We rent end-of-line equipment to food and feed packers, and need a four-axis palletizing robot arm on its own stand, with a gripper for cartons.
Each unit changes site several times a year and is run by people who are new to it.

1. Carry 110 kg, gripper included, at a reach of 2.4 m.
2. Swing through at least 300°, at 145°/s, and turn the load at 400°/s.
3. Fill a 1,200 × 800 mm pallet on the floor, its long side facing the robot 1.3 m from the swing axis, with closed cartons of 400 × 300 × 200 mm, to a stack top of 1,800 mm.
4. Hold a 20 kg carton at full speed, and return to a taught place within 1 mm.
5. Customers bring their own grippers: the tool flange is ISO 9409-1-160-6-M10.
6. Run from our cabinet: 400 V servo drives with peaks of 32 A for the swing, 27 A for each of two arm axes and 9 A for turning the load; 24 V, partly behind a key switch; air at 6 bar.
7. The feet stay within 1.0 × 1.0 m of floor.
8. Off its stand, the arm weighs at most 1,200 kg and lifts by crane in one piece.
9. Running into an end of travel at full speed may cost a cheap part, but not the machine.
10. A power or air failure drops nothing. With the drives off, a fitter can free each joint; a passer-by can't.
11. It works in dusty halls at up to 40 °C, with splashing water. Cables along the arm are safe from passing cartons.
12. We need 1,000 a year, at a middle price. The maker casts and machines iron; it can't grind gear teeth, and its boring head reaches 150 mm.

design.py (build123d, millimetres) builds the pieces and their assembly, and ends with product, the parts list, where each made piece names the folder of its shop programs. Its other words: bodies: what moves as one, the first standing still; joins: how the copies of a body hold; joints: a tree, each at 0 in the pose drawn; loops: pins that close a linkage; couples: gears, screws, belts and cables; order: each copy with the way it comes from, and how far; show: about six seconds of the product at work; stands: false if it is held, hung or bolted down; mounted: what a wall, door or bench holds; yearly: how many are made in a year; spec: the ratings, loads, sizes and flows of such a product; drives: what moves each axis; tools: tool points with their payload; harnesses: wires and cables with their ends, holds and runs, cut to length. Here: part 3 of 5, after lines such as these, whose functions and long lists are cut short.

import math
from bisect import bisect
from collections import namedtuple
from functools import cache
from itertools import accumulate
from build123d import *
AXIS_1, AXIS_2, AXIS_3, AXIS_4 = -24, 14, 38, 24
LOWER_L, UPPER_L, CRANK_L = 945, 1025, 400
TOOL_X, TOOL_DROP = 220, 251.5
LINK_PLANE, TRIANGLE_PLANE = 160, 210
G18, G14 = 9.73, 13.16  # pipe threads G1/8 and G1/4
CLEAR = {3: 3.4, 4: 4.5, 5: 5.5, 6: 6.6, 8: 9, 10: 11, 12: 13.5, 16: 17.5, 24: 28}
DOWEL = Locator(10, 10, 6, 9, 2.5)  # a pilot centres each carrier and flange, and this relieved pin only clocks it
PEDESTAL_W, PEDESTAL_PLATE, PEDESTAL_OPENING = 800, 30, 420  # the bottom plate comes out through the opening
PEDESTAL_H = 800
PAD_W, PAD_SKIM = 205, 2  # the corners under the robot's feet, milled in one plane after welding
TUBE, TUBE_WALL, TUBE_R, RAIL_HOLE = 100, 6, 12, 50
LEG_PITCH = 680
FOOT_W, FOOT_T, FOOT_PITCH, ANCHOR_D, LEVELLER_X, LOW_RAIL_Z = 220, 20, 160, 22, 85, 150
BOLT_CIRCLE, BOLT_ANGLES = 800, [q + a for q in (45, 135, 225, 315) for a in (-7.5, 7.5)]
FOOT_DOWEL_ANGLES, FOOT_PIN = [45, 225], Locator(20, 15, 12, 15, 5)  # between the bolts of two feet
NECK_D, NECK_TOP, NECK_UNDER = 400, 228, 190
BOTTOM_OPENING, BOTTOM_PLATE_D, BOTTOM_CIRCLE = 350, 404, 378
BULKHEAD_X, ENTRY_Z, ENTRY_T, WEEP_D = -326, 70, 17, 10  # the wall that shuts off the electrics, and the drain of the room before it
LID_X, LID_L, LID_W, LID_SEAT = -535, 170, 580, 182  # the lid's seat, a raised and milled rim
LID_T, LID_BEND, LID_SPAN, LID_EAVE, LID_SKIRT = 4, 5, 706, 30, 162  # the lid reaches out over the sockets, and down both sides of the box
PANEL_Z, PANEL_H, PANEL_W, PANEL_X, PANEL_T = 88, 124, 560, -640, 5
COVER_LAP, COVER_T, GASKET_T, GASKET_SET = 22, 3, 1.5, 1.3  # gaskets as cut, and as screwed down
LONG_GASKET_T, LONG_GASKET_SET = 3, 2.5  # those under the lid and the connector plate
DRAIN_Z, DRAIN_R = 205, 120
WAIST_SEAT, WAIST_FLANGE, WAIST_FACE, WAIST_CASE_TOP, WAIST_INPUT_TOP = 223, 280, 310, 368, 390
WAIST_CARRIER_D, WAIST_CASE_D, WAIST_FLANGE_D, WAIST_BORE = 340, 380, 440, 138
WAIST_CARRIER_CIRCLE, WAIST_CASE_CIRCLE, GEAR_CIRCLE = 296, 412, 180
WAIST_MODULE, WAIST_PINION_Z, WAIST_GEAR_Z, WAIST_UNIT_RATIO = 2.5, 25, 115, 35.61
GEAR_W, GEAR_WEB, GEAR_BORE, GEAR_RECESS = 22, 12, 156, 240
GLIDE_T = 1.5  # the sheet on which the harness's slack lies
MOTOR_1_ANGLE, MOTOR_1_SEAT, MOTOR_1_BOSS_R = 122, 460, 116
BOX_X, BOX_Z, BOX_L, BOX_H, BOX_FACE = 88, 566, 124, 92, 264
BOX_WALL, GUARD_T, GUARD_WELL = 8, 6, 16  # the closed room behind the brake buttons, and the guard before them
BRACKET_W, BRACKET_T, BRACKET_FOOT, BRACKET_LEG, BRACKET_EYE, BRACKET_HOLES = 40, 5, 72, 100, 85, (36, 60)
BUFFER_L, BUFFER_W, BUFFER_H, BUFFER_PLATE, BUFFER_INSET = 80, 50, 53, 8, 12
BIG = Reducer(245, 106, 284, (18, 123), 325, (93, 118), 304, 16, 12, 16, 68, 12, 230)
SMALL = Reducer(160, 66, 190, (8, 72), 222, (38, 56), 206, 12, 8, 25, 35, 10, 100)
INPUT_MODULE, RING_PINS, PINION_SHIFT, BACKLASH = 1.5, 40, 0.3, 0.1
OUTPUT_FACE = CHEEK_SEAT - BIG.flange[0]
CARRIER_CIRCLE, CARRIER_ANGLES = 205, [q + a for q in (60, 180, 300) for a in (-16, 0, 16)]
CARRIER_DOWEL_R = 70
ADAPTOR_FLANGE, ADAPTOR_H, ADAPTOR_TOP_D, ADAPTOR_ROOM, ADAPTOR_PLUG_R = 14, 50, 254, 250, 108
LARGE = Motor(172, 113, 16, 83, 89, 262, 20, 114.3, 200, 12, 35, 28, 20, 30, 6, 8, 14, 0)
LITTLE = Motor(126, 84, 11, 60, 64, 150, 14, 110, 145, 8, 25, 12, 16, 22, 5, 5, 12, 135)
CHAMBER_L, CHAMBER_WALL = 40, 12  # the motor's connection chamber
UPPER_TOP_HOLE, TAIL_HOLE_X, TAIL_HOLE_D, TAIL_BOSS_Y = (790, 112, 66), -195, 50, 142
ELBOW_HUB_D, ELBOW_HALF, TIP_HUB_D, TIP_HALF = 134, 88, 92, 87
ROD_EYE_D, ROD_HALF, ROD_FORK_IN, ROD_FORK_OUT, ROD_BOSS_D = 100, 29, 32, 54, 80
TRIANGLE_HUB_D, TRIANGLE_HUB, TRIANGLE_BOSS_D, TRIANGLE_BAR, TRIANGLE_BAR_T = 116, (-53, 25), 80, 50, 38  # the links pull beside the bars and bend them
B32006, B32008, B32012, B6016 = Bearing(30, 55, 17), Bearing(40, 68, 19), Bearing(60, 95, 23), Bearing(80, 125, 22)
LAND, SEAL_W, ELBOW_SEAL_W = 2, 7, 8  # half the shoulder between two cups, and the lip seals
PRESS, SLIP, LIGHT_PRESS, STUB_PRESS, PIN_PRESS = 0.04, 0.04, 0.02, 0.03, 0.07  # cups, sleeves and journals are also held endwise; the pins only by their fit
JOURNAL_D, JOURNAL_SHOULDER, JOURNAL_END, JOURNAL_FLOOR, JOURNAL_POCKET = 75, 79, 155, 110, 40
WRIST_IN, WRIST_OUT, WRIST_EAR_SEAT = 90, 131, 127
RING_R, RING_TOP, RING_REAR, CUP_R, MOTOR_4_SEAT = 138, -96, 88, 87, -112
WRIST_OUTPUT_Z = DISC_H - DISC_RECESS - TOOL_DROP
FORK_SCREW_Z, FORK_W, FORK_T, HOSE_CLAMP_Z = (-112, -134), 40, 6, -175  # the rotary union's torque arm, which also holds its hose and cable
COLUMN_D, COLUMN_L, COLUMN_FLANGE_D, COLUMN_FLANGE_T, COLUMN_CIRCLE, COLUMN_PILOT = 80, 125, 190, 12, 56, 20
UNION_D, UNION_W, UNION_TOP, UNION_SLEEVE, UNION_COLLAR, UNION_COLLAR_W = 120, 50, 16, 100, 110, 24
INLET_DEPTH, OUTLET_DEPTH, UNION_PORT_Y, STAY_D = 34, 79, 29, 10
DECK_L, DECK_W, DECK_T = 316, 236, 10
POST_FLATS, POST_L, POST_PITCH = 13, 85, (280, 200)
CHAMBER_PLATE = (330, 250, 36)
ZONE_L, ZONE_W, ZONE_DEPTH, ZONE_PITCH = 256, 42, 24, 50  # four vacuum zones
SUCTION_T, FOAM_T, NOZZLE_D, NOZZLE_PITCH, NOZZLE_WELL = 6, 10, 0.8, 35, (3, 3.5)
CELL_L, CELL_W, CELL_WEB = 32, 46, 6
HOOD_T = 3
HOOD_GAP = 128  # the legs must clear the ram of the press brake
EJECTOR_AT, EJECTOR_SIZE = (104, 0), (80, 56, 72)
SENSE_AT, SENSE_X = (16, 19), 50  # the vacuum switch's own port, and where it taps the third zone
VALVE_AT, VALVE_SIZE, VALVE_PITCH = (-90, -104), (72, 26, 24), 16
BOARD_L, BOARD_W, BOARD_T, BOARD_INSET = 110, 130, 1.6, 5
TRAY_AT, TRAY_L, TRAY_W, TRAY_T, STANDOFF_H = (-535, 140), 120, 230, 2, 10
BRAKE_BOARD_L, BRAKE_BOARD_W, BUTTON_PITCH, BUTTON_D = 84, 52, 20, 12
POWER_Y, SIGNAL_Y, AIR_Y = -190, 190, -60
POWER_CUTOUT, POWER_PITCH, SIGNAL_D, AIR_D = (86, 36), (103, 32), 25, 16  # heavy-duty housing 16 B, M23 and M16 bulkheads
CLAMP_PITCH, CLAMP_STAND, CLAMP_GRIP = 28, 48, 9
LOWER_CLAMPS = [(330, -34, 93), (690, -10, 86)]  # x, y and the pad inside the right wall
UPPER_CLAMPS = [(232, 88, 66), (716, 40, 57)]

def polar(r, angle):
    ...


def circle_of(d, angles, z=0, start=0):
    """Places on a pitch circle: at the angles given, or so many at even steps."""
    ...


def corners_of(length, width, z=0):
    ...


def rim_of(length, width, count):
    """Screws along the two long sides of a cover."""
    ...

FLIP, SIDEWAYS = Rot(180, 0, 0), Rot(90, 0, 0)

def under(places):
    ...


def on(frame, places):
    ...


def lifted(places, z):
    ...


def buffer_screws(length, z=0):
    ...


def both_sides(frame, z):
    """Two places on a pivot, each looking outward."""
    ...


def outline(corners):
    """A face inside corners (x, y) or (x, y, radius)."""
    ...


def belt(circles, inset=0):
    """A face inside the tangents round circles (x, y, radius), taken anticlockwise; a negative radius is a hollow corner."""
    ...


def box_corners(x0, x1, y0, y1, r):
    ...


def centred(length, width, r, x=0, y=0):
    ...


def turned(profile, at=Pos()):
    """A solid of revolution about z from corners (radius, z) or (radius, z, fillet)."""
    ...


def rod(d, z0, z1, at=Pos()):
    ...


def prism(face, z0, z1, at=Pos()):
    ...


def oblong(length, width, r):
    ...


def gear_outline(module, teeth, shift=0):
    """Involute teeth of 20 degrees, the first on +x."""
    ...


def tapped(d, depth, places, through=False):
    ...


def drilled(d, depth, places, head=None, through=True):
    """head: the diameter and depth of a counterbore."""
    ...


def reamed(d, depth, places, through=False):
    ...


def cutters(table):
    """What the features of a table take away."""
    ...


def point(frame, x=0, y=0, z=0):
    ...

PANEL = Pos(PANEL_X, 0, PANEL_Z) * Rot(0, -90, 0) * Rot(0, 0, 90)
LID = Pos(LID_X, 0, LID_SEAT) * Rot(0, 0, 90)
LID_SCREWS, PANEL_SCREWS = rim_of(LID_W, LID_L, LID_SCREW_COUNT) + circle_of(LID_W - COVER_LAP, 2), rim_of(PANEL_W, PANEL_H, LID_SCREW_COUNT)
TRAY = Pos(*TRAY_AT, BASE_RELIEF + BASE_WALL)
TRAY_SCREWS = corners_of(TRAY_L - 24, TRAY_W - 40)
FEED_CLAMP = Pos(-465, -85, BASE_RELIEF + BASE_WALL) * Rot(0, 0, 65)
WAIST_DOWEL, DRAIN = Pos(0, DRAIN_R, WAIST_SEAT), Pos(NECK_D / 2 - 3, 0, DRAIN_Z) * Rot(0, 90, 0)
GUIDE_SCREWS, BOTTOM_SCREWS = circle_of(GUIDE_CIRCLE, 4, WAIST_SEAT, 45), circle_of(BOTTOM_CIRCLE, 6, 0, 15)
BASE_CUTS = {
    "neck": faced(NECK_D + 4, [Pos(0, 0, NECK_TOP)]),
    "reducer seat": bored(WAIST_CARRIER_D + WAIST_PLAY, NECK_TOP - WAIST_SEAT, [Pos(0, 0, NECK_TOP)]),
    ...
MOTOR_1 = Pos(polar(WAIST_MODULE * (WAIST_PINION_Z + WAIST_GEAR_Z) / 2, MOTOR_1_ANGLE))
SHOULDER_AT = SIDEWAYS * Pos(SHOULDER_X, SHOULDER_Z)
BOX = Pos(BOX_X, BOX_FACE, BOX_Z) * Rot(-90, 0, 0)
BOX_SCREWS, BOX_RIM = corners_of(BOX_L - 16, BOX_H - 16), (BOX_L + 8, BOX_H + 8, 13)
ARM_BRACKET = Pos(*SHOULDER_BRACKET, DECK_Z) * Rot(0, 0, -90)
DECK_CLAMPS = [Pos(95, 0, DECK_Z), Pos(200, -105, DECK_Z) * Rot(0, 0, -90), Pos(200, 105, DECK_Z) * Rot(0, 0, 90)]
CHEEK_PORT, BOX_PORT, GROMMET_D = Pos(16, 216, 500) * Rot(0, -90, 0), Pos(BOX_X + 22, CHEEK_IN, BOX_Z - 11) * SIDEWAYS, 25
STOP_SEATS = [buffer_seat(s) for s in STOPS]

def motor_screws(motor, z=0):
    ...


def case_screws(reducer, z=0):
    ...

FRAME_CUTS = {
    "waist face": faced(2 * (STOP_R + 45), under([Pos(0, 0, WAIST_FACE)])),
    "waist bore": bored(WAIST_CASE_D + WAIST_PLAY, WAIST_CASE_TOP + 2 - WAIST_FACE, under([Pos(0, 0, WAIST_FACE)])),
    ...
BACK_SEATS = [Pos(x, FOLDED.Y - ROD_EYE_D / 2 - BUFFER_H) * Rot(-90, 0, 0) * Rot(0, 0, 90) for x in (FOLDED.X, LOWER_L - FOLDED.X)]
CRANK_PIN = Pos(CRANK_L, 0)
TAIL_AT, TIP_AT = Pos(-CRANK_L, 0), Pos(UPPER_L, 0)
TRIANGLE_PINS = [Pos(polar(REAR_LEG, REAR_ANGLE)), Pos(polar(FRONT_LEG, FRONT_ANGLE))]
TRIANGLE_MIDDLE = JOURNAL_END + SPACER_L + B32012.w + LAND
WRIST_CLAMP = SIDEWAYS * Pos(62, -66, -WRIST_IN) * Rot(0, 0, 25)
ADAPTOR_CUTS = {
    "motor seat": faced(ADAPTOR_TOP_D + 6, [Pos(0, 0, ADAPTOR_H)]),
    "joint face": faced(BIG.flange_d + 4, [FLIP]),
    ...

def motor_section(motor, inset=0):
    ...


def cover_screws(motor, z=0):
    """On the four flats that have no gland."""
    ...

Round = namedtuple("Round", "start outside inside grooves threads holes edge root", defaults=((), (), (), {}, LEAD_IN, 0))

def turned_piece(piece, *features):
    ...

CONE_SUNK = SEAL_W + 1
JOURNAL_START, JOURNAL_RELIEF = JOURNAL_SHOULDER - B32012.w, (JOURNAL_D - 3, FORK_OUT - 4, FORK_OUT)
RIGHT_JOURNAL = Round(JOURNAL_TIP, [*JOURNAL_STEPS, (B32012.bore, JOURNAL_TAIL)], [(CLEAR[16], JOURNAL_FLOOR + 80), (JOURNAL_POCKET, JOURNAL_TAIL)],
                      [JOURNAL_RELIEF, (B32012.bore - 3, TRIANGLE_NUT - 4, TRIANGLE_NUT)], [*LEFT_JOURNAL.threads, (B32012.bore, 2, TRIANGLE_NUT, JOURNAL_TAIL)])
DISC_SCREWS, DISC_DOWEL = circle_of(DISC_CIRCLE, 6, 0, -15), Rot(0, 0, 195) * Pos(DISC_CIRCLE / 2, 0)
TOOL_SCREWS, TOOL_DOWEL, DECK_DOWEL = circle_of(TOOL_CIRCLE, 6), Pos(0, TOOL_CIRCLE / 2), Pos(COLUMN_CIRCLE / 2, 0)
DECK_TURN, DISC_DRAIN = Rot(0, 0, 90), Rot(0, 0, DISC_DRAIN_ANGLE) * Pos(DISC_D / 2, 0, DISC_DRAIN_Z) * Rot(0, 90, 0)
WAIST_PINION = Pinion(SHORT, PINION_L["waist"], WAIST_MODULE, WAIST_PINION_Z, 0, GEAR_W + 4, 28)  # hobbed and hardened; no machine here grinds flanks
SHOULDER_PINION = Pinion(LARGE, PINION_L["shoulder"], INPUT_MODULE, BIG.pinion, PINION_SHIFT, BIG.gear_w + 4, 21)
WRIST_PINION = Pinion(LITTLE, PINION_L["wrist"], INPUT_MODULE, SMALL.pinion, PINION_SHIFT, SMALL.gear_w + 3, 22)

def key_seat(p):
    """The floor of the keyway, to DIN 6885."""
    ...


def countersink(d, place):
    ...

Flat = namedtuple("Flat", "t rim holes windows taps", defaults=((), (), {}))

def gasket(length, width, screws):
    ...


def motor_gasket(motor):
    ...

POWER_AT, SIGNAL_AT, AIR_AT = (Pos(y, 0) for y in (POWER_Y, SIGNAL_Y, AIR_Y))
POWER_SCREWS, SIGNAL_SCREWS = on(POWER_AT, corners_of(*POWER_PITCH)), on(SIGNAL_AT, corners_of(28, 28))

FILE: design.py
BOARD_AT, BATTERY_AT = Pos(0, -10), Pos(0, TRAY_W / 2 - 20)
BOARD_HOLES = corners_of(BOARD_L - 2 * BOARD_INSET, BOARD_W - 2 * BOARD_INSET)
BRAKE_BOARD_HOLES = corners_of(BRAKE_BOARD_L - 2 * BOARD_INSET, BRAKE_BOARD_W - 2 * BOARD_INSET)
BUTTONS = [Pos((k - 1.5) * BUTTON_PITCH, -9) for k in range(4)]
ZONES = [Pos(0, (k - 1.5) * ZONE_PITCH) for k in range(4)]
NOZZLES = [Pos((i - 3.5) * NOZZLE_PITCH, (k - 1.5) * ZONE_PITCH) for k in range(4) for i in range(8)[::(-1) ** k]]
CELLS = [((i - 3.5) * (CELL_L + CELL_WEB), (k - 1.5) * (CELL_W + CELL_WEB)) for k in range(4) for i in range(8)]
SUCTION_SCREWS = rim_of(*CHAMBER_PLATE[:2], 4)
POSTS = corners_of(*POST_PITCH)
EJECTOR_PORT, EJECTOR_FEET = Pos(*EJECTOR_AT), [Pos(s * 28, 0) for s in (1, -1)]
EJECTOR_SCREWS = on(EJECTOR_PORT, EJECTOR_FEET)
VALVE_SCREWS = [Pos(*VALVE_AT) * Pos(s * 16, 0) for s in (1, -1)]
HOOD_SCREW_X = (-12, 120)
HOOD_SCREWS = [Pos(x, s * DECK_W / 2, DECK_T / 2) * Rot(-90 * s, 0, 0) for s in (1, -1) for x in HOOD_SCREW_X]
STAY_Z = -INLET_DEPTH - TOOL_DROP

CONNECTOR_PLATE = Flat(PANEL_T, centred(PANEL_W, PANEL_H, 10), [(CLEAR[6], PANEL_SCREWS), (SIGNAL_D + 0.4, [SIGNAL_AT]), (AIR_D + 0.4, [AIR_AT])],
                       [centred(*POWER_CUTOUT, 3, POWER_Y)], {"socket screws": tapped(4, PANEL_T, lifted(POWER_SCREWS + SIGNAL_SCREWS, PANEL_T), True)})
BOTTOM_PLATE = Flat(COVER_T, [(0, 0, BOTTOM_PLATE_D / 2)], [(CLEAR[6], BOTTOM_SCREWS), (WEEP_D, [Pos()])])
GLIDE_SHEET = BOTTOM_PLATE._replace(t=GLIDE_T)
BRAKE_COVER = Flat(COVER_T, centred(BOX_L, BOX_H, 8), [(CLEAR[5], BOX_SCREWS), (BUTTON_D + 0.4, BUTTONS), (4.2, BRAKE_BOARD_HOLES)])
BUTTON_GUARD = Flat(GUARD_T, BRAKE_COVER.rim, [(CLEAR[6], BOX_SCREWS), (GUARD_WELL, BUTTONS)])  # each button lies at the bottom of a well that takes one fingertip
BRAKE_SIGN = Flat(1, centred(90, 32, 3, 0, 23))  # on the guard, below the buttons and between the screws; its print is left undrawn
BOARD_TRAY = Flat(TRAY_T, centred(TRAY_L, TRAY_W, 8), [(CLEAR[6], TRAY_SCREWS), (4.2, on(BOARD_AT, BOARD_HOLES))])
LID_GASKET, PANEL_GASKET = gasket(LID_W, LID_L, LID_SCREWS), gasket(PANEL_W, PANEL_H, PANEL_SCREWS)
# The brake gasket lines the whole cover, and is stretched over each button's bezel
BRAKE_GASKET = Flat(GASKET_T, BRAKE_COVER.rim, [(CLEAR[5], BOX_SCREWS), (BUTTON_D - 0.8, BUTTONS), (4, BRAKE_BOARD_HOLES)])
MOTOR_GASKET, WRIST_MOTOR_GASKET = motor_gasket(LARGE), motor_gasket(LITTLE)
TORQUE_ARM = Flat(FORK_T, box_corners(STAY_Z - 14, FORK_SCREW_Z[0] + 10, -FORK_W / 2, FORK_W / 2, 8), [(CLEAR[6], [Pos(z, 0) for z in FORK_SCREW_Z])],
                  [centred(STAY_D + 5, STAY_D + 0.6, 4, STAY_Z)], {"clamp": tapped(8, FORK_T, [Pos(HOSE_CLAMP_Z, 0, FORK_T)], True)})  # the union's stay floats in the slot
GRIPPER_DECK = Flat(DECK_T, centred(DECK_L, DECK_W, 6), [(CLEAR[10], circle_of(COLUMN_CIRCLE, 4, 0, 45)), (20, [EJECTOR_PORT]), (12, [EJECTOR_PORT * Pos(*SENSE_AT)])],
                    taps={"post screws": drilled(CLEAR[8], DECK_T, lifted(POSTS, DECK_T)),
                          "unit screws": drilled(CLEAR[6], DECK_T, lifted(EJECTOR_SCREWS + VALVE_SCREWS, DECK_T)),
                          "pilot": reamed(COLUMN_PILOT, DECK_T, [Pos(0, 0, DECK_T)], True), "dowel": reamed(DOWEL.d, DECK_T, lifted([DECK_DOWEL], DECK_T), True),
                          "hood screws": tapped(4, 10, HOOD_SCREWS)})
SUCTION_PLATE = Flat(SUCTION_T, centred(*CHAMBER_PLATE[:2], 10),
                     taps={"nozzle wells": drilled(*NOZZLE_WELL, lifted(NOZZLES, SUCTION_T), through=False), "nozzles": drilled(NOZZLE_D, SUCTION_T - NOZZLE_WELL[1], under(NOZZLES)),
                           "screws": drilled(CLEAR[5], SUCTION_T, under(SUCTION_SCREWS))})
FOAM_PAD = Flat(FOAM_T, SUCTION_PLATE.rim, [(11.5, SUCTION_SCREWS)], [centred(CELL_L, CELL_W, 8, *cell) for cell in CELLS])
SUCTION_GASKET = Flat(GASKET_T, SUCTION_PLATE.rim, [(CLEAR[5], SUCTION_SCREWS)], [centred(ZONE_L, ZONE_W, 9, *point(p)[:2]) for p in ZONES])
PAD_T = PEDESTAL_PLATE - PAD_SKIM
PEDESTAL_TOP = Flat(PEDESTAL_PLATE, centred(PEDESTAL_W, PEDESTAL_W, 20), [(PEDESTAL_OPENING, [Pos()])],
                    taps={"anchor threads": tapped(24, PAD_T, circle_of(BOLT_CIRCLE, BOLT_ANGLES, PAD_T), True),
                          "dowels": reamed(FOOT_PIN.shank, PAD_T, circle_of(BOLT_CIRCLE, FOOT_DOWEL_ANGLES, PAD_T), True)})
PEDESTAL_FOOT = Flat(FOOT_T, centred(FOOT_W, FOOT_W, 15), [(ANCHOR_D, corners_of(FOOT_PITCH, FOOT_PITCH))],
                     taps={"levelling screw": tapped(20, FOOT_T, [Pos(LEVELLER_X, 0, FOOT_T)], True)})
MEASUREMENT_BOARD = Flat(BOARD_T, centred(BOARD_L, BOARD_W, 2), [(3.2, BOARD_HOLES)])
BRAKE_BOARD = Flat(BOARD_T, centred(BRAKE_BOARD_L, BRAKE_BOARD_W, 2), [(3.2, BRAKE_BOARD_HOLES)])


def flat_piece(flat, *features):
    with BuildPart() as part:
        with BuildSketch():
            add(belt(flat.rim)) if len(flat.rim) > 1 else Circle(flat.rim[0][2])
            for window in flat.windows:
                add(belt(window), mode=Mode.SUBTRACT)
            for d, places in flat.holes:
                with Locations(*places):
                    Circle(d / 2, mode=Mode.SUBTRACT)
        extrude(amount=flat.t)
        if flat.taps:
            add([*cutters(flat.taps), *features], mode=Mode.SUBTRACT)
    return part.part


def make_suction_plate():
    return flat_piece(SUCTION_PLATE, *(countersink(5, p) for p in under(SUCTION_SCREWS)))


def make_suction_gasket():
    return flat_piece(SUCTION_GASKET)


def make_base_lid():
    x, t, r = LID_SPAN / 2, LID_T, LID_BEND
    with BuildPart() as lid:
        with BuildSketch(Plane.XZ.offset(LID_L / 2)):
            add(outline([(x + t, -LID_SKIRT), (x + t, t, r + t), (-x - t, t, r + t), (-x - t, -LID_SKIRT), (-x, -LID_SKIRT), (-x, 0, r), (x, 0, r), (x, -LID_SKIRT)]))
        extrude(amount=-LID_L - LID_EAVE)
        with Locations(*lifted(LID_SCREWS, t)):
            Hole(CLEAR[6] / 2, t)
    return lid.part


def make_glide_sheet():
    return flat_piece(GLIDE_SHEET)

def make_connector_plate():
    return flat_piece(CONNECTOR_PLATE)


def make_bottom_plate():
    return flat_piece(BOTTOM_PLATE)


def make_brake_cover():
    return flat_piece(BRAKE_COVER)


def make_button_guard():
    return flat_piece(BUTTON_GUARD)


def make_board_tray():
    return flat_piece(BOARD_TRAY)


def make_lid_gasket():
    return flat_piece(LID_GASKET)


def make_panel_gasket():
    return flat_piece(PANEL_GASKET)


def make_brake_gasket():
    return flat_piece(BRAKE_GASKET)


def make_motor_gasket():
    return flat_piece(MOTOR_GASKET)


def make_wrist_motor_gasket():
    return flat_piece(WRIST_MOTOR_GASKET)


def make_torque_arm():
    return flat_piece(TORQUE_ARM)


def make_gripper_deck():
    return flat_piece(GRIPPER_DECK)


def make_foam_pad():
    return flat_piece(FOAM_PAD)


def make_pedestal_top():
    return flat_piece(PEDESTAL_TOP, *(prism(oblong(2 * PAD_W, 2 * PAD_W, 10), PAD_T, PEDESTAL_PLATE, p) for p in corners_of(PEDESTAL_W, PEDESTAL_W)))


def make_pedestal_foot():
    return flat_piece(PEDESTAL_FOOT)


def make_measurement_board():
    return flat_piece(MEASUREMENT_BOARD)


def make_brake_board():
    return flat_piece(BRAKE_BOARD)


BRACKET_BEND, HOOD_BEND, HOOD_H = 6, 3, DECK_T + POST_L - 1
BRACKET_CLAMP = Pos(0, 0, BRACKET_EYE) * Rot(0, -90, 0)
BRACKET_CUTS = {"clamp": tapped(8, BRACKET_T, [BRACKET_CLAMP], True)}


def make_cable_bracket():
    t = BRACKET_T
    with BuildPart() as bracket:
        with BuildSketch(Plane.XZ):
            add(outline([(0, 0, BRACKET_BEND + t), (BRACKET_FOOT, 0), (BRACKET_FOOT, t), (t, t, BRACKET_BEND), (t, BRACKET_LEG), (0, BRACKET_LEG)]))
        extrude(amount=BRACKET_W / 2, both=True)
        with Locations(*[(x, 0, t) for x in BRACKET_HOLES]):
            Hole(CLEAR[6] / 2, t)
        add(cutters(BRACKET_CUTS), mode=Mode.SUBTRACT)
    return bracket.part


def make_gripper_hood():
    x0, x1, y, t, r = HOOD_GAP - DECK_L / 2, DECK_L / 2, DECK_W / 2, HOOD_T, HOOD_BEND
    with BuildPart() as hood:
        with BuildSketch():
            add(outline([(x0, -y - t), (x1 + t, -y - t, r + t), (x1 + t, y + t, r + t), (x0, y + t), (x0, y), (x1, y, r), (x1, -y, r), (x0, -y)]))
        extrude(amount=-HOOD_H)
        with BuildSketch(Plane.XZ):
            with Locations(*[(x, -DECK_T / 2) for x in HOOD_SCREW_X]):
                Circle(CLEAR[4] / 2)
        extrude(amount=DECK_W, both=True, mode=Mode.SUBTRACT)
    return hood.part


ZONE_PORTS = [Pos(VALVE_AT[0] + (k - 1.5) * VALVE_PITCH, (k - 1.5) * ZONE_PITCH + 14) for k in range(4)]
SENSE_PORT = Pos(SENSE_X, SENSE_AT[1]) * Rot(0, 0, 90)
CHAMBER_CUTS = {"post screws": drilled(CLEAR[8], CHAMBER_PLATE[2], under(POSTS), (15, CHAMBER_PLATE[2] - DECK_T)),
                "zone ports": tapped(G18, CHAMBER_PLATE[2] - ZONE_DEPTH, lifted([*ZONE_PORTS, SENSE_PORT], CHAMBER_PLATE[2]), True),
                "suction plate screws": tapped(5, 13, under(SUCTION_SCREWS))}


def make_vacuum_chamber():
    with BuildPart() as chamber:
        with BuildSketch():
            RectangleRounded(*CHAMBER_PLATE[:2], 10)
        extrude(amount=CHAMBER_PLATE[2])
        with BuildSketch():
            with Locations(*ZONES):
                RectangleRounded(ZONE_L, ZONE_W, 9)
        extrude(amount=ZONE_DEPTH, mode=Mode.SUBTRACT)
        add(cutters(CHAMBER_CUTS), mode=Mode.SUBTRACT)
    return chamber.part


LEG_L, RAIL_L = PEDESTAL_H - PAD_T - FOOT_T, LEG_PITCH - TUBE


def square_tube(length, hole=0):
    with BuildPart() as tube:
        with BuildSketch():
            RectangleRounded(TUBE, TUBE, TUBE_R)
            RectangleRounded(TUBE - 2 * TUBE_WALL, TUBE - 2 * TUBE_WALL, TUBE_R - TUBE_WALL, mode=Mode.SUBTRACT)
        extrude(amount=length / 2, both=True)
        if hole:
            with BuildSketch(Plane.YZ):
                Circle(hole / 2)
            extrude(amount=TUBE, mode=Mode.SUBTRACT)
    return tube.part


def make_pedestal_leg():
    return square_tube(LEG_L)


def make_pedestal_rail():
    return square_tube(RAIL_L)


def make_pedestal_front_rail():
    return square_tube(RAIL_L, RAIL_HOLE)


# ---------------------------------------------------------------- bought drives


def ring(bore, d, z0, z1):
    return turned([(bore / 2, z0), (d / 2, z0), (d / 2, z1), (bore / 2, z1)])


def hexagon(flats):
    return outline([tuple(polar(flats / math.sqrt(3), 60 * k))[:2] for k in range(6)])


O_CORD, O_GROOVE = 3, 2.4


def o_groove(bore, face):
    """For an O-ring in the face whose outward normal is the place's z."""
    return face * ring(bore - 1, bore + 2 * O_CORD + 1, -O_GROOVE, 0)


def main_bearing(carrier_d, z=0, play=0):
    return ring(carrier_d - 12 - 2 * play, carrier_d + 16, z - play, z + 14 + play)


def bearing_levels(low, high):
    return low + 6, high - 20


def crank_places(r, z=0):
    return circle_of(INPUT_MODULE * (r.pinion + r.gear), 3, z)


def crank_collar(r, play=0):
    """The cams of an eccentric shaft, between its two bearings."""
    return rod(2.6 * r.gear_w + 2 * play, 0.62 * r.carrier_h - play, 0.86 * r.carrier_h + play)


def case_seal(r):
    return r.case_d - 18


def reducer_case(r):
    with BuildPart() as case:
        add(turned_piece(Round(r.case[0], [(r.case_d - SLIP, r.flange[0]), (r.flange_d, r.flange[1]), (r.case_d - SLIP, r.case[1])], [(r.carrier_d + 0.2, r.case[1])], edge=0.5)))
        add([rod(r.bolt + 1, *r.flange, p) for p in case_screws(r)], mode=Mode.SUBTRACT)
        add([o_groove(case_seal(r), Pos(0, 0, r.case[1])), *(main_bearing(r.carrier_d, z) for z in bearing_levels(r.case[0], r.carrier_h))], mode=Mode.SUBTRACT)
    return case.part


BIG_CARRIER_CUTS = {"screws": drilled(CLEAR[16], BIG.carrier_h, circle_of(CARRIER_CIRCLE, CARRIER_ANGLES, BIG.carrier_h)), "dowel": reamed(DOWEL.d, 12, under([Pos(-CARRIER_DOWEL_R, 0)]))}
SMALL_CARRIER_CUTS = {"screws": tapped(12, 23, under(DISC_SCREWS)), "dowel": reamed(DOWEL.d, 12, under([DISC_DOWEL])), "oil way": drilled(24, SMALL.carrier_h, [FLIP])}


def reducer_carrier(r, cuts):
    with BuildPart() as carrier:
        add(turned_piece(Round(0, [(r.carrier_d - SLIP, r.carrier_h)], holes=cuts, edge=0.5)))
        with Locations((0, 0, r.carrier_h)):
            Hole(INPUT_MODULE * (r.pinion + 6) / 2, r.carrier_h / 2)  # clears the pinion's tips
        with Locations(*crank_places(r, r.carrier_h)):
            Hole(r.gear_w + 0.05, r.carrier_h / 2)
        add([p * crank_collar(r, 0.05) for p in crank_places(r)], mode=Mode.SUBTRACT)
        add([o_groove(r.seal, FLIP), *(main_bearing(r.carrier_d, z, 0.05) for z in bearing_levels(r.case[0], r.carrier_h))], mode=Mode.SUBTRACT)
    return carrier.part


def reducer_crank(r):
    """A spur gear on its eccentric shaft."""
    with BuildPart() as crank:
        extrude(Pos(0, 0, r.carrier_h + 2) * gear_outline(INPUT_MODULE, r.gear, -PINION_SHIFT), r.gear_w, (0, 0, 1))
        add([rod(2 * r.gear_w, r.carrier_h / 2 + 0.1, r.carrier_h + 2), crank_collar(r)])
    return crank.part


WAIST_LEVELS = bearing_levels(NECK_TOP + 4, WAIST_FACE + 20)
WAIST_SEAL, DRAIN_SEAL = WAIST_CASE_D + 8, 15
WAIST_CARRIER_CUTS = {"screws": tapped(16, 26, under(circle_of(WAIST_CARRIER_CIRCLE, 12, WAIST_SEAT, 15))), "dowel": reamed(DOWEL.d, 12, under([WAIST_DOWEL])),
                      "oil way": drilled(10, WAIST_CASE_TOP - WAIST_SEAT, [Pos(DRAIN_R, 0, WAIST_CASE_TOP)])}
WAIST_INPUT_CUTS = {"screws": tapped(8, 15, circle_of(GEAR_CIRCLE, 8, WAIST_INPUT_TOP), True)}


def make_waist_reducer_case():
    with BuildPart() as case:
        add(turned_piece(Round(NECK_TOP + 4, [(WAIST_CASE_D + 8, WAIST_FLANGE), (WAIST_FLANGE_D, WAIST_FACE), (WAIST_CASE_D - SLIP, WAIST_CASE_TOP)], [(WAIST_CARRIER_D + 0.2, WAIST_CASE_TOP)])))
        add([rod(13, WAIST_FLANGE, WAIST_FACE, p) for p in circle_of(WAIST_CASE_CIRCLE, 16, 0, 11.25)], mode=Mode.SUBTRACT)
        add([o_groove(WAIST_SEAL, Pos(0, 0, WAIST_FACE)), *(main_bearing(WAIST_CARRIER_D, z) for z in WAIST_LEVELS)], mode=Mode.SUBTRACT)
    return case.part


def make_waist_reducer_carrier():
    blank = Round(WAIST_SEAT, [(WAIST_CARRIER_D - SLIP, WAIST_CASE_TOP)], [(WAIST_BORE, WAIST_FACE), (GEAR_BORE + 20.1, WAIST_FACE + 20), (GEAR_BORE + 0.1, WAIST_CASE_TOP)], holes=WAIST_CARRIER_CUTS)
    return turned_piece(blank, o_groove(DRAIN_SEAL, Pos(DRAIN_R, 0, WAIST_SEAT) * FLIP), *(main_bearing(WAIST_CARRIER_D, z, 0.05) for z in WAIST_LEVELS))


def make_waist_reducer_input():
    top = WAIST_INPUT_TOP
    return turned_piece(Round(WAIST_FACE + 0.1, [(GEAR_BORE + 20, WAIST_FACE + 19.9), (GEAR_BORE, top - 15), (GEAR_CIRCLE + 22, top), (GEAR_BORE - SLIP, top + 8)], [(WAIST_BORE, top + 8)], holes=WAIST_INPUT_CUTS))


def motor_levels(m):
    """Where stator, rear bearing, brake and resolver begin and end, and the bore that takes them."""
    core = m.length - CHAMBER_L
    return (m.flange_t + 6, round(0.58 * core)), round(0.6 * core), (round(0.72 * core), round(0.86 * core)), (round(0.88 * core), core - 6), 2 * m.half - 26


def gland_place(m):
    return Rot(0, 0, m.gland_angle) * Pos(m.diagonal if m.gland_angle else m.half, 0, m.length - CHAMBER_L / 2) * Rot(0, 90, 0)


def terminal_place(m):
    return Rot(0, 0, m.gland_angle) * Pos(CHAMBER_WALL + 18 - m.half, 0, m.length - CHAMBER_L / 2)


def gland_thread(m):
    return 25 if m.gland > 12 else 20


def motor_seal(m):
    return round(m.pilot) + 4


def motor_cuts(m):
    return {"cover screws": tapped(5, 14, cover_screws(m, m.length))}


def motor_case(m):
    _, rear, _, resolver, bore = motor_levels(m)
    core = m.length - CHAMBER_L
    with BuildPart() as case:
        with BuildSketch():
            Rectangle(m.flange, m.flange)
            Circle(m.flange_r, mode=Mode.INTERSECT)
            with Locations(*motor_screws(m)):
                Circle(CLEAR[m.bolt] / 2, mode=Mode.SUBTRACT)
        extrude(amount=m.flange_t)
        add(turned([(0, -5), (m.pilot / 2 - 0.5, -5), ((m.pilot - SLIP) / 2, -4.5), ((m.pilot - SLIP) / 2, 0), (0, 0)]))
        for inset, z0, z1 in ((0, m.flange_t, 2 * m.flange_t), (1.5, 2 * m.flange_t, core - 12), (0, core - 12, m.length)):
            extrude(Pos(0, 0, z0) * belt(motor_section(m, inset)), z1 - z0, (0, 0, 1))
        with BuildSketch(Plane.XY.offset(2 * m.flange_t)):
            with PolarLocations(m.half, 4), GridLocations(0, m.half / 4, 1, 3):
                Rectangle(8, 6)  # grooves between the ribs
        extrude(amount=core - 12 - 2 * m.flange_t, mode=Mode.SUBTRACT)
        extrude(Pos(0, 0, core) * belt(motor_section(m, CHAMBER_WALL)), CHAMBER_L, (0, 0, 1), mode=Mode.SUBTRACT)
        with Locations(terminal_place(m) * Pos(0, 0, -CHAMBER_L / 2)):
            Box(12, 66, 30, align=(Align.MAX, Align.CENTER, Align.MIN))
        add([rod(m.shaft + 0.2, -5, 0), rod(2 * m.shaft, 0, resolver[1]), rod(bore, m.flange_t, rear), rod(bore, rear + m.flange_t, resolver[1] + 1)], mode=Mode.SUBTRACT)
        add([o_groove(motor_seal(m), FLIP), rod(gland_thread(m), -CHAMBER_WALL - 2, 0, gland_place(m)), *cutters(motor_cuts(m))], mode=Mode.SUBTRACT)
    return case.part


def rotor_cuts(m):
    return {"pinion screw": tapped(m.screw, 2.5 * m.screw, under([Pos(0, 0, m.shank_l - m.shaft_l)]))}


def motor_rotor(m):
    stator, _, _, resolver, bore = motor_levels(m)
    with BuildPart() as rotor:
        add(turned_piece(Round(-m.shaft_l, [(m.shaft, stator[0] + 8), (0.6 * bore - 2, stator[1] - 8), (m.shaft, resolver[1])], holes=rotor_cuts(m), edge=0.5)))
        with BuildSketch(Plane.XY.offset(-m.shaft_l)):
            Circle(m.shank / 2)
            Rectangle(m.shank / 2 + m.key / 2 - 0.2, m.key, align=(Align.MIN, Align.CENTER))
        extrude(amount=m.shank_l, mode=Mode.SUBTRACT)
    return rotor.part


def motor_stator(m):
    (z0, z1), *_, bore = motor_levels(m)
    return turned_piece(Round(z0, [(bore - 12, z0 + 8), (bore, z1 - 8), (bore - 12, z1)], [(0.6 * bore + 6, z0 + 8), (0.6 * bore, z1 - 8), (0.6 * bore + 6, z1)]))


def motor_bearing(m):
    return ring(m.shaft + 0.06, 2 * m.shaft, 0, m.flange_t)


def motor_brake(m):
    _, _, brake, _, bore = motor_levels(m)
    return ring(m.shaft + 1, bore, *brake)


def motor_resolver(m):
    resolver = motor_levels(m)[3]
    return ring(m.shaft + 1, m.shaft + 27, resolver[0], resolver[1] + 1)


def cable_gland(m):
    d = gland_thread(m)
    with BuildPart() as gland:
        add(turned([(0, -8), (d / 2, -8), (d / 2, 20, 4), (0, 20)]))
        add([prism(hexagon(d + 3), 0, 4), prism(hexagon(d + 3), 7, 15)])
        Cylinder(m.gland / 2, 60, mode=Mode.SUBTRACT)
    return gland.part


# ---------------------------------------------------------------- standard parts

SOCKET_HEADS = {4: (7, 3), 5: (8.5, 4), 6: (10, 5), 8: (13, 6), 10: (16, 8), 12: (18, 10), 16: (24, 14)}


def screw(d, length, head, flats):
    """head: its outline from the shank outward and up."""
    top = head[-1][1]
    with BuildPart() as part:
        revolve(SIDEWAYS * outline([(0, -length), (d / 2 - 0.5, -length), (d / 2, 0.5 - length), *head, (0, top)]), Axis.Z)
        add(prism(hexagon(flats), top - 0.45 * d, top), mode=Mode.SUBTRACT)
    return part.part


@cache
def cap_screw(d, length):
    """ISO 4762"""
    r, flats = SOCKET_HEADS[d][0] / 2, SOCKET_HEADS[d][1]
    return screw(d, length, [(d / 2, 0), (r, 0), (r, 0.9 * d), (r - 0.1 * d, d)], flats)


@cache
def button_screw(d, length, head_d, head_h):
    """ISO 7380 and ISO 7045"""
    return screw(d, length, [(d / 2, 0), (head_d / 2, 0), (head_d / 2, 0.3 * head_h), (0.38 * head_d, 0.75 * head_h), (0.26 * head_d, head_h)], 0.6 * d)


@cache
def sunk_screw(d, length):
    """ISO 10642"""
    return screw(d, length, [(d / 2, -0.62 * d), (1.12 * d, 0)], 0.6 * d)


def hex_plug(d, length, flats, high, bore=0, collar=0):
    """A hexagon on a threaded shank: bolt, plug or fitting."""
    with BuildPart() as part:
        add([rod(d, -length, 0), prism(hexagon(flats), 0, high), *[rod(collar or d, 0, 2)] * bool(collar)])
        if bore:
            Cylinder(bore / 2, 2 * (length + high), mode=Mode.SUBTRACT)
    return part.part


def hex_nut(d, flats, high, insert=0):
    with BuildPart() as nut:
        add([prism(hexagon(flats), 0, high), rod(0.9 * flats, 0, high + insert)])
        Cylinder(d / 2, 4 * high, mode=Mode.SUBTRACT)
    return nut.part


def ring_nut(bore, d, high):
    """With four slots for a hook spanner; a locking screw is left undrawn"""
    with BuildPart() as nut:
        add(turned([(bore / 2, 0), (d / 2 - 3, 0), (d / 2, 2), (d / 2, high), (bore / 2, high)]))
        with PolarLocations(d / 2, 4):
            Box(5, 6, 4 * high, mode=Mode.SUBTRACT)
    return nut.part


def raceway(b):
    """The cup's raceway, from its small end to its large one."""
    return (b.d / 2 - 5.5, 0.5), (b.d / 2 - 2, 0.77 * b.w)


def bearing_cup(b):
    small, large = raceway(b)
    return turned([(small[0], 0), (b.d / 2, 0), (b.d / 2, large[1]), large, small])


def bearing_cone(b):
    (r0, z0), (r1, z1) = raceway(b)
    return turned([(b.bore / 2, z0), (r0 - 0.04, z0), (r1 - 0.04, z1), (r0 - 1, b.w), (b.bore / 2, b.w)])


def ball_bearing_ring(b, outer):
    split, rim = (b.bore + b.d) / 4 + 0.03 * outer, b.d / 2 if outer else b.bore / 2
    return turned([(rim, 0), (split, 0), (split, 5), (split + 5, b.w / 2), (split, b.w - 5), (split, b.w), (rim, b.w)])


def lip_seal(shaft, d, w):
    """DIN 3760"""
    return turned([(shaft / 2, 1), (shaft / 2 + 2, 1), (shaft / 2 + 3, w - 2), (d / 2 - 2, w - 2), (d / 2 - 2, 0), (d / 2, 0), (d / 2, w), (shaft / 2 + 1, w), (shaft / 2, 3)])


def end_cover(d, w):
    """A steel cup in rubber, with a ribbed rim 0.65 over its bore; drawn in one"""
    return turned([(0, w - 1.5), (d / 2 - 2, w - 1.5), (d / 2 - 2, 0), (d / 2 - 0.3, 0), ((d + 0.65) / 2, 1.5), ((d + 0.65) / 2, w), (0, w)])


def o_ring(bore):
    return Solid.make_torus((bore + O_CORD) / 2, O_CORD / 2)


def locating_pin(pin, *reliefs):
    return turned_piece(Round(-pin.shank_l, [(pin.shank + LIGHT_PRESS, 0), (pin.d - SLIP, pin.length)], edge=pin.d / 20), *reliefs)


def diamond_pin(pin):
    """Relieved along x, the line to the pilot or the round pin, so that it only sets the direction."""
    r, land = pin.d / 2, pin.land / 2
    relief = outline([(land, -r), (pin.d, -r), (pin.d, r), (land, r), (0.8 * r, 0)])
    return locating_pin(pin, *(prism(relief, 0, pin.length, Rot(0, 0, a)) for a in (0, 180)))


def make_diamond_pin():
    return diamond_pin(FOOT_PIN)


def make_dowel():
    return diamond_pin(DOWEL)


def buffer(length, width=BUFFER_W, high=BUFFER_H):
    """Polyurethane cast on a steel plate; drawn in one"""
    with BuildPart() as block:
        Box(width, length, high, align=(Align.CENTER, Align.CENTER, Align.MIN))
        fillet(block.edges().filter_by_position(Axis.Z, 1, high), 3)
        with Locations(*buffer_screws(length, high)):
            CounterBoreHole(CLEAR[8] / 2, 7, high - BUFFER_PLATE)
    return block.part


def make_core_plug():
    return turned([(0, 10), (TAIL_HOLE_D / 2 - 2, 10), (TAIL_HOLE_D / 2 - 2, -12), (TAIL_HOLE_D / 2 - 0.5, -12), (TAIL_HOLE_D / 2 + 0.8, -6), (TAIL_HOLE_D / 2, -5), (TAIL_HOLE_D / 2, 0),
                   (TAIL_HOLE_D / 2 + 5, 0), (TAIL_HOLE_D / 2 + 5, 12, 4), (0, 12)])


CLAMP_EYE, TRUNK_D, FEED_D, ARM_BUNDLE_D, BRANCH_D, BRAKE_BUNDLE_D = 35, 28, 21, 17, 14, 12


def grommet(bore):
    return turned([(bore / 2, -16), (GROMMET_D / 2 - 0.5, -16), (GROMMET_D / 2 + 1.5, -9), (GROMMET_D / 2, -8), (GROMMET_D / 2, 0),
                   (GROMMET_D / 2 + 3, 0), (GROMMET_D / 2 + 3, 4, 2), (bore / 2, 4, 2)])


def make_cable_entry():
    with BuildPart() as entry:
        with BuildSketch():
            RectangleRounded(120, 58, 5)
            Circle(TRUNK_D / 2, mode=Mode.SUBTRACT)
            with Locations(*corners_of(*POWER_PITCH)):
                Circle(CLEAR[4] / 2, mode=Mode.SUBTRACT)
        extrude(amount=ENTRY_T)
    return entry.part


def stud_clamp(bore):
    """A rubber-lined clamp on an M8 stud; the cable runs along x."""
    with BuildPart() as clamp:
        add([rod(8, -10, 0), prism(hexagon(12), 0, CLAMP_EYE - bore / 2)])
        with Locations(Pos(0, 0, CLAMP_EYE) * Rot(0, 90, 0)):
            Cylinder(bore / 2 + 3, 16)
            Cylinder(bore / 2, 16, mode=Mode.SUBTRACT)
    return clamp.part


BLOCK_CLAMP_CUTS = {"screws": tapped(6, 13, [Pos(0, s * CLAMP_PITCH / 2) for s in (1, -1)])}


def make_block_clamp():
    with BuildPart() as clamp:
        with BuildSketch(Plane.YZ):
            Polygon((-19, 0), (-19, -22), (-12, -CLAMP_STAND - 12), (12, -CLAMP_STAND - 12), (19, -22), (19, 0), align=None)
            with Locations((0, -CLAMP_STAND)):
                Circle(ARM_BUNDLE_D / 2, mode=Mode.SUBTRACT)
        extrude(amount=8, both=True)
        add(cutters(BLOCK_CLAMP_CUTS), mode=Mode.SUBTRACT)
    return clamp.part


# Three modules of four poles, one of eight, and the frame's two earth contacts
POWER_PINS = [*((14.7 * (k - 1.5) + x, y) for k in range(3) for x in (-3.5, 3.5) for y in (-7, 7)), *((22 + x, y) for x in (-3.5, 3.5) for y in (-12, -4, 4, 12)), (35, 0), (-35, 0)]


def make_power_socket():
    with BuildPart() as socket:
        with BuildSketch():
            RectangleRounded(114, 44, 4)
            with Locations(*corners_of(*POWER_PITCH)):
                Circle(CLEAR[4] / 2, mode=Mode.SUBTRACT)
        extrude(amount=4)
        add([prism(oblong(93, 43, 5), 4, 29), prism(oblong(78, 34, 3), -12, 0)])
        add(prism(oblong(85, 35, 3), 16, 29), mode=Mode.SUBTRACT)
        with Locations(*[(x, y, 21) for x, y in POWER_PINS]):
            Cylinder(1.25, 10)
    return socket.part


def make_signal_socket():
    with BuildPart() as socket:
        with BuildSketch():
            RectangleRounded(37, 37, 4)
            with GridLocations(28, 28, 2, 2):
                Circle(CLEAR[4] / 2, mode=Mode.SUBTRACT)
        extrude(amount=4)
        add([rod(SIGNAL_D, -12, 0), ring(19, 23, 4, 24)])
    return socket.part


def make_battery():
    with BuildPart() as pack:
        with BuildSketch():
            RectangleRounded(TRAY_L - 8, 34, 5)
            with GridLocations(TRAY_L - 24, 0, 2, 1):
                Circle(CLEAR[6] / 2, mode=Mode.SUBTRACT)
        extrude(amount=2)
        add(prism(oblong(72, 34, 6), 2, 22))
    return pack.part


BRAKE_STANDOFF_H = 12


def make_brake_button():
    with BuildPart() as button:
        Box(15, 15, BRAKE_STANDOFF_H - COVER_T - GASKET_T, align=(Align.CENTER, Align.CENTER, Align.MIN))
        r, top = BUTTON_D / 2, BRAKE_STANDOFF_H - 0.3
        add(turned([(0, 1), (r, 1), (r, top - 1, 0.8), (r - 1.5, top - 1), (r - 1.5, top, 0.5), (0, top)]))
    return button.part


STEM_L, FITTING_L, ELBOW_FITTING = 36, 16, (12, 11)
EJECTOR_CUTS = {"screws": tapped(6, 12, under(EJECTOR_FEET))}
VALVE_CUTS = {"screws": tapped(6, 12, [Pos(s * 16, 0) for s in (1, -1)])}
POST_CUTS = {"screws": tapped(8, 18, both_sides(Pos(), POST_L / 2))}
UNION_END = -UNION_TOP - UNION_W
UNION_INLET, UNION_STAY, UNION_SOCKET = (Pos(-UNION_D / 2 - 2, y, -INLET_DEPTH) * Rot(0, -90, 0) for y in (-UNION_PORT_Y, 0, UNION_PORT_Y))
UNION_OUTLET, UNION_LEAD, *UNION_SCREWS = (Rot(0, 0, a) * Pos(UNION_COLLAR / 2, 0, -OUTLET_DEPTH) * Rot(0, 90, 0) for a in (180, 0, 225, 315))
UNION_HOUSING_CUTS = {"inlet": tapped(G18, 8.5, [UNION_INLET], True), "air way": drilled(6, 24, [UNION_INLET])}
UNION_ROTOR_CUTS = {"outlet": tapped(G18, 10, [UNION_OUTLET], True), "set screws": tapped(6, (UNION_COLLAR - COLUMN_D) / 2 + 0.5, UNION_SCREWS, True),
                    "air inlet": drilled(6, 11, [Pos(0, 0, OUTLET_DEPTH - INLET_DEPTH) * UNION_OUTLET]),
                    "air way": drilled(6.5, OUTLET_DEPTH - INLET_DEPTH + 8, [Pos(-(COLUMN_D + UNION_SLEEVE) / 4, 0, 4 - INLET_DEPTH)])}


def union_races(play=0):
    return [ring(COLUMN_D, UNION_SLEEVE + 8 + 2 * play, z - play, z + 6 + play) for z in (UNION_END + 3, -UNION_TOP - 9)]


def make_union_housing():
    with BuildPart() as housing:
        add([rod(UNION_D, UNION_END + 0.5, -UNION_TOP - 0.5), prism(oblong(20, 2 * UNION_PORT_Y + 20, 3), -22, 0, UNION_STAY)])
        add([rod(STAY_D, 0, TOOL_X - RING_REAR - UNION_D / 2 + 10, UNION_STAY), rod(8, 0, 4, UNION_SOCKET)])
        add([rod(UNION_SLEEVE + 0.1, UNION_END, 0), rod(UNION_SLEEVE + 7, -INLET_DEPTH - 4, 4 - INLET_DEPTH), *union_races(0.05), *cutters(UNION_HOUSING_CUTS)], mode=Mode.SUBTRACT)
    return housing.part


def make_union_rotor():
    with BuildPart() as rotor:
        add([ring(COLUMN_D, UNION_COLLAR, UNION_END - UNION_COLLAR_W, UNION_END), ring(COLUMN_D, UNION_SLEEVE, UNION_END, -UNION_TOP), *union_races()])
        add(cutters(UNION_ROTOR_CUTS), mode=Mode.SUBTRACT)
    return rotor.part


def make_air_stem():
    with BuildPart() as stem:
        add([hex_plug(G18, 7, 13, 6, 6), ring(6, 12, 6, STEM_L)])
    return stem.part


def make_zone_fitting():
    reach, high = ELBOW_FITTING
    with BuildPart() as fitting:
        add([hex_plug(G18, 7, 12, 4), rod(11, 4, high + 7), rod(10, 0, reach, Pos(0, 0, high) * SIDEWAYS)])
        add([rod(5, -7, high + 3), rod(4, 0, reach, Pos(0, 0, high) * SIDEWAYS)], mode=Mode.SUBTRACT)
    return fitting.part


def make_ejector():
    length, width, high = EJECTOR_SIZE
    with BuildPart() as ejector:
        Box(length, width, high, align=(Align.CENTER, Align.CENTER, Align.MIN))
        fillet(ejector.edges().filter_by_position(Axis.Z, 1, high), 10)
        add([rod(15, -DECK_T - 4, 0), rod(10, -DECK_T - 4, 0, Pos(*SENSE_AT)), rod(14, -width / 2 - 8, width / 2 + 2, Pos(0, 0, COLUMN_L - OUTLET_DEPTH) * SIDEWAYS)])
        with Locations(*[(length / 2, 0, z) for z in range(20, 60, 10)]):
            Box(6, width - 24, 4, mode=Mode.SUBTRACT)  # silencer slots
        add(cutters(EJECTOR_CUTS), mode=Mode.SUBTRACT)
    return ejector.part


def make_valve_block():
    with BuildPart() as block:
        Box(*VALVE_SIZE, align=(Align.CENTER, Align.CENTER, Align.MAX))
        with Locations((0, 0, -VALVE_SIZE[2])), GridLocations(VALVE_PITCH, 0, 4, 1):
            Cylinder(5.5, 12)
        add(rod(15, 0, VALVE_SIZE[0] / 2 + 8, Pos(0, 0, -VALVE_SIZE[2] / 2) * Rot(0, 90, 0)))
        add(cutters(VALVE_CUTS), mode=Mode.SUBTRACT)
    return block.part


def make_gripper_post():
    with BuildPart() as post:
        extrude(hexagon(POST_FLATS), POST_L / 2, both=True)
        add(cutters(POST_CUTS), mode=Mode.SUBTRACT)
    return post.part


# ---------------------------------------------------------------- the pose

FLOOR = Rot(0, 0, -90)
BASE = Pos(0, 0, PEDESTAL_H) * FLOOR
FRAME = BASE * Rot(0, 0, AXIS_1)
SHOULDER = FRAME * SHOULDER_AT
LOWER, CRANK = SHOULDER * Rot(0, 0, 90 - AXIS_2), SHOULDER * Rot(0, 0, 180 - AXIS_3)
ELBOW = SHOULDER * Pos(polar(LOWER_L, 90 - AXIS_2))
UPPER = ELBOW * Rot(0, 0, -AXIS_3)
WRIST_PIVOT = ELBOW * Pos(polar(UPPER_L, -AXIS_3))
WRIST = WRIST_PIVOT * Rot(-90, 0, 0)
DISC = WRIST * Pos(TOOL_X, 0, -TOOL_DROP) * Rot(0, 0, AXIS_4)
DECK = DISC * Pos(0, 0, -COLUMN_L - DECK_T) * DECK_TURN
VACUUM = DECK * Pos(0, 0, -POST_L - CHAMBER_PLATE[2])
SUCTION = VACUUM * Pos(0, 0, -GASKET_SET - SUCTION_T)
UNION = WRIST * Pos(TOOL_X, 0, -TOOL_DROP)
FEET = [p * Rot(0, 0, 90 * k) for k, p in enumerate(corners_of(LEG_PITCH, LEG_PITCH))]
RAILS = [Pos(0, 0, z) * FLOOR * Rot(0, 0, a) * Pos(LEG_PITCH / 2, 0) * SIDEWAYS for z in (PEDESTAL_H - PAD_T - TUBE / 2, LOW_RAIL_Z) for a in (0, 90, 180, 270)]

# Drives, in the order of their axes; z runs from the reducer's output to the motor
CASES = [SHOULDER * FLIP * Pos(0, 0, OUTPUT_FACE) * Rot(0, 0, 90), SHOULDER * Pos(0, 0, OUTPUT_FACE) * Rot(0, 0, -90)]
CARRIERS = lifted([LOWER * FLIP, CRANK], OUTPUT_FACE)
ADAPTORS = lifted(CASES, BIG.flange[1])
CASE_4 = WRIST * Pos(TOOL_X, 0, WRIST_OUTPUT_Z)
CARRIER_4 = CASE_4 * Rot(0, 0, AXIS_4)
WAIST_INPUT = FRAME * Rot(0, 0, MOTOR_1_ANGLE + 180 / WAIST_GEAR_Z)
MOTORS = [FRAME * MOTOR_1 * Pos(0, 0, MOTOR_1_SEAT) * Rot(0, 0, 90), *lifted(ADAPTORS, ADAPTOR_H)]
MOTOR_4 = WRIST * Pos(TOOL_X, 0, MOTOR_4_SEAT)
ROTORS = [MOTORS[0] * Rot(0, 0, MOTOR_1_ANGLE + 90), *lifted(CARRIERS, BIG.flange[1] + ADAPTOR_H), MOTOR_4 * Rot(0, 0, AXIS_4)]

PINION_KINDS = [WAIST_PINION, SHOULDER_PINION, SHOULDER_PINION, WRIST_PINION]
PINIONS = [rotor * Pos(0, 0, p.motor.shank_l - p.motor.shaft_l - p.length) for rotor, p in zip(ROTORS, PINION_KINDS)]
MOTOR_KINDS = [p.motor for p in PINION_KINDS]
MOTOR_ENDS = [place * Pos(0, 0, m.length) for place, m in zip([*MOTORS, MOTOR_4], MOTOR_KINDS)]
GLANDS = [place * gland_place(m) for place, m in zip([*MOTORS, MOTOR_4], MOTOR_KINDS)]
TERMINALS = [place * terminal_place(m) for place, m in zip([*MOTORS, MOTOR_4], MOTOR_KINDS)]
KEYS = [place * key_seat(p) for place, p in zip(PINIONS, PINION_KINDS)]


def meshed_cranks(carrier, r):
    return [carrier * p * Rot(0, 0, 180 + 120 * k + (120 * k * r.pinion + 180) / r.gear) for k, p in enumerate(crank_places(r))]


CRANKS = [*meshed_cranks(CARRIERS[0], BIG), *meshed_cranks(CARRIERS[1], BIG), *meshed_cranks(CARRIER_4, SMALL)]
OIL_PLUGS = [*on(BASE, BASE_CUTS["drain plug"].places), *on(FRAME, FRAME_CUTS["oil filler"].places),
             *(a * p for a in ADAPTORS for p in ADAPTOR_CUTS["oil plugs"].places)]
BUFFERS = [*on(FRAME, STOP_SEATS), *on(LOWER, BACK_SEATS)]
FOOT_DOWELS = [BASE * Rot(0, 0, a) * Pos(BOLT_CIRCLE / 2, 0) for a in FOOT_DOWEL_ANGLES]
DOWELS = [BASE * WAIST_DOWEL * Rot(0, 0, 90), *(c * Pos(-CARRIER_DOWEL_R, 0) for c in CARRIERS), DISC * TOOL_DOWEL * Rot(0, 0, 90), CARRIER_4 * DISC_DOWEL,
          DECK * DECK_DOWEL * Pos(0, 0, DECK_T) * FLIP]

# Fork pivots: crank, tail and wrist, each right side first. Link pivots: horn, rear leg, front leg and wrist, z toward the pin's head
FORKS = [CRANK * CRANK_PIN, UPPER * TAIL_AT, WRIST_PIVOT]
EYES = [p for fork, half in zip(FORKS, (ROD_HALF, ROD_HALF, TIP_HALF)) for p in both_sides(fork, half)]
EARS = [p for fork, seat in zip(FORKS, (ROD_FORK_OUT, ROD_FORK_OUT, WRIST_EAR_SEAT)) for p in both_sides(fork, seat)]
FORK_BEARINGS = lifted(EYES, -CONE_SUNK - B32008.w)
PINS = lifted([SHOULDER * TRIANGLE_PINS[0], *on(ELBOW, TRIANGLE_PINS)], LINK_PLANE) + [WRIST_PIVOT * TRIANGLE_PINS[1] * Pos(0, 0, LINK_PLANE) * FLIP]
LINK_BEARINGS = [p for pin in PINS for p in both_sides(pin, LAND)]
ELBOW_BEARINGS = [*both_sides(ELBOW, JOURNAL_START), *both_sides(ELBOW * Pos(0, 0, TRIANGLE_MIDDLE), LAND)]
ELBOW_SEALS = [*both_sides(ELBOW, ELBOW_HALF - ELBOW_SEAL_W), ELBOW * Pos(0, 0, TRIANGLE_PLANE + TRIANGLE_HUB[0] + ELBOW_SEAL_W) * FLIP]
TIE_NUTS = [ELBOW * Pos(0, 0, RIGHT_JOURNAL.inside[0][1]), ELBOW * FLIP * Pos(0, 0, JOURNAL_FLOOR)]

# Covers, boards and cable clamps
PANEL_FACE = BASE * PANEL * Pos(0, 0, LONG_GASKET_SET + PANEL_T)
LID_FACE, BOX_FACE_AT = BASE * LID * Pos(0, 0, LONG_GASKET_SET + LID_T), FRAME * BOX * Pos(0, 0, GASKET_SET + COVER_T)
LINER_AT, TORQUE_ARM_AT = BASE * Pos(0, 0, NECK_UNDER) * FLIP, WRIST * Pos(RING_REAR, 0) * Rot(0, -90, 0)
BRAKE_BOARD_AT = BOX_FACE_AT * Pos(0, 0, -BRAKE_STANDOFF_H) * Rot(0, 180, 0)
MEASUREMENT_BOARD_AT = BASE * TRAY * BOARD_AT * Pos(0, 0, STANDOFF_H)
TRUNK_CLAMP = FRAME * DECK_CLAMPS[0]
BUNDLE_CLAMP, FEED_CLAMPS = FRAME * ARM_BRACKET * BRACKET_CLAMP, [FRAME * DECK_CLAMPS[2], BASE * FEED_CLAMP]
BRANCH_CLAMPS = [FRAME * DECK_CLAMPS[1], WRIST * WRIST_CLAMP, *on(TORQUE_ARM_AT, TORQUE_ARM.taps["clamp"].places)]
BLOCK_CLAMPS = [*(LOWER * Pos(*c) for c in LOWER_CLAMPS), *(UPPER * Pos(*c) for c in UPPER_CLAMPS)]
O_RING_IN = O_CORD / 2 - O_GROOVE


def copies(piece, places):
    return [place * piece for place in places]
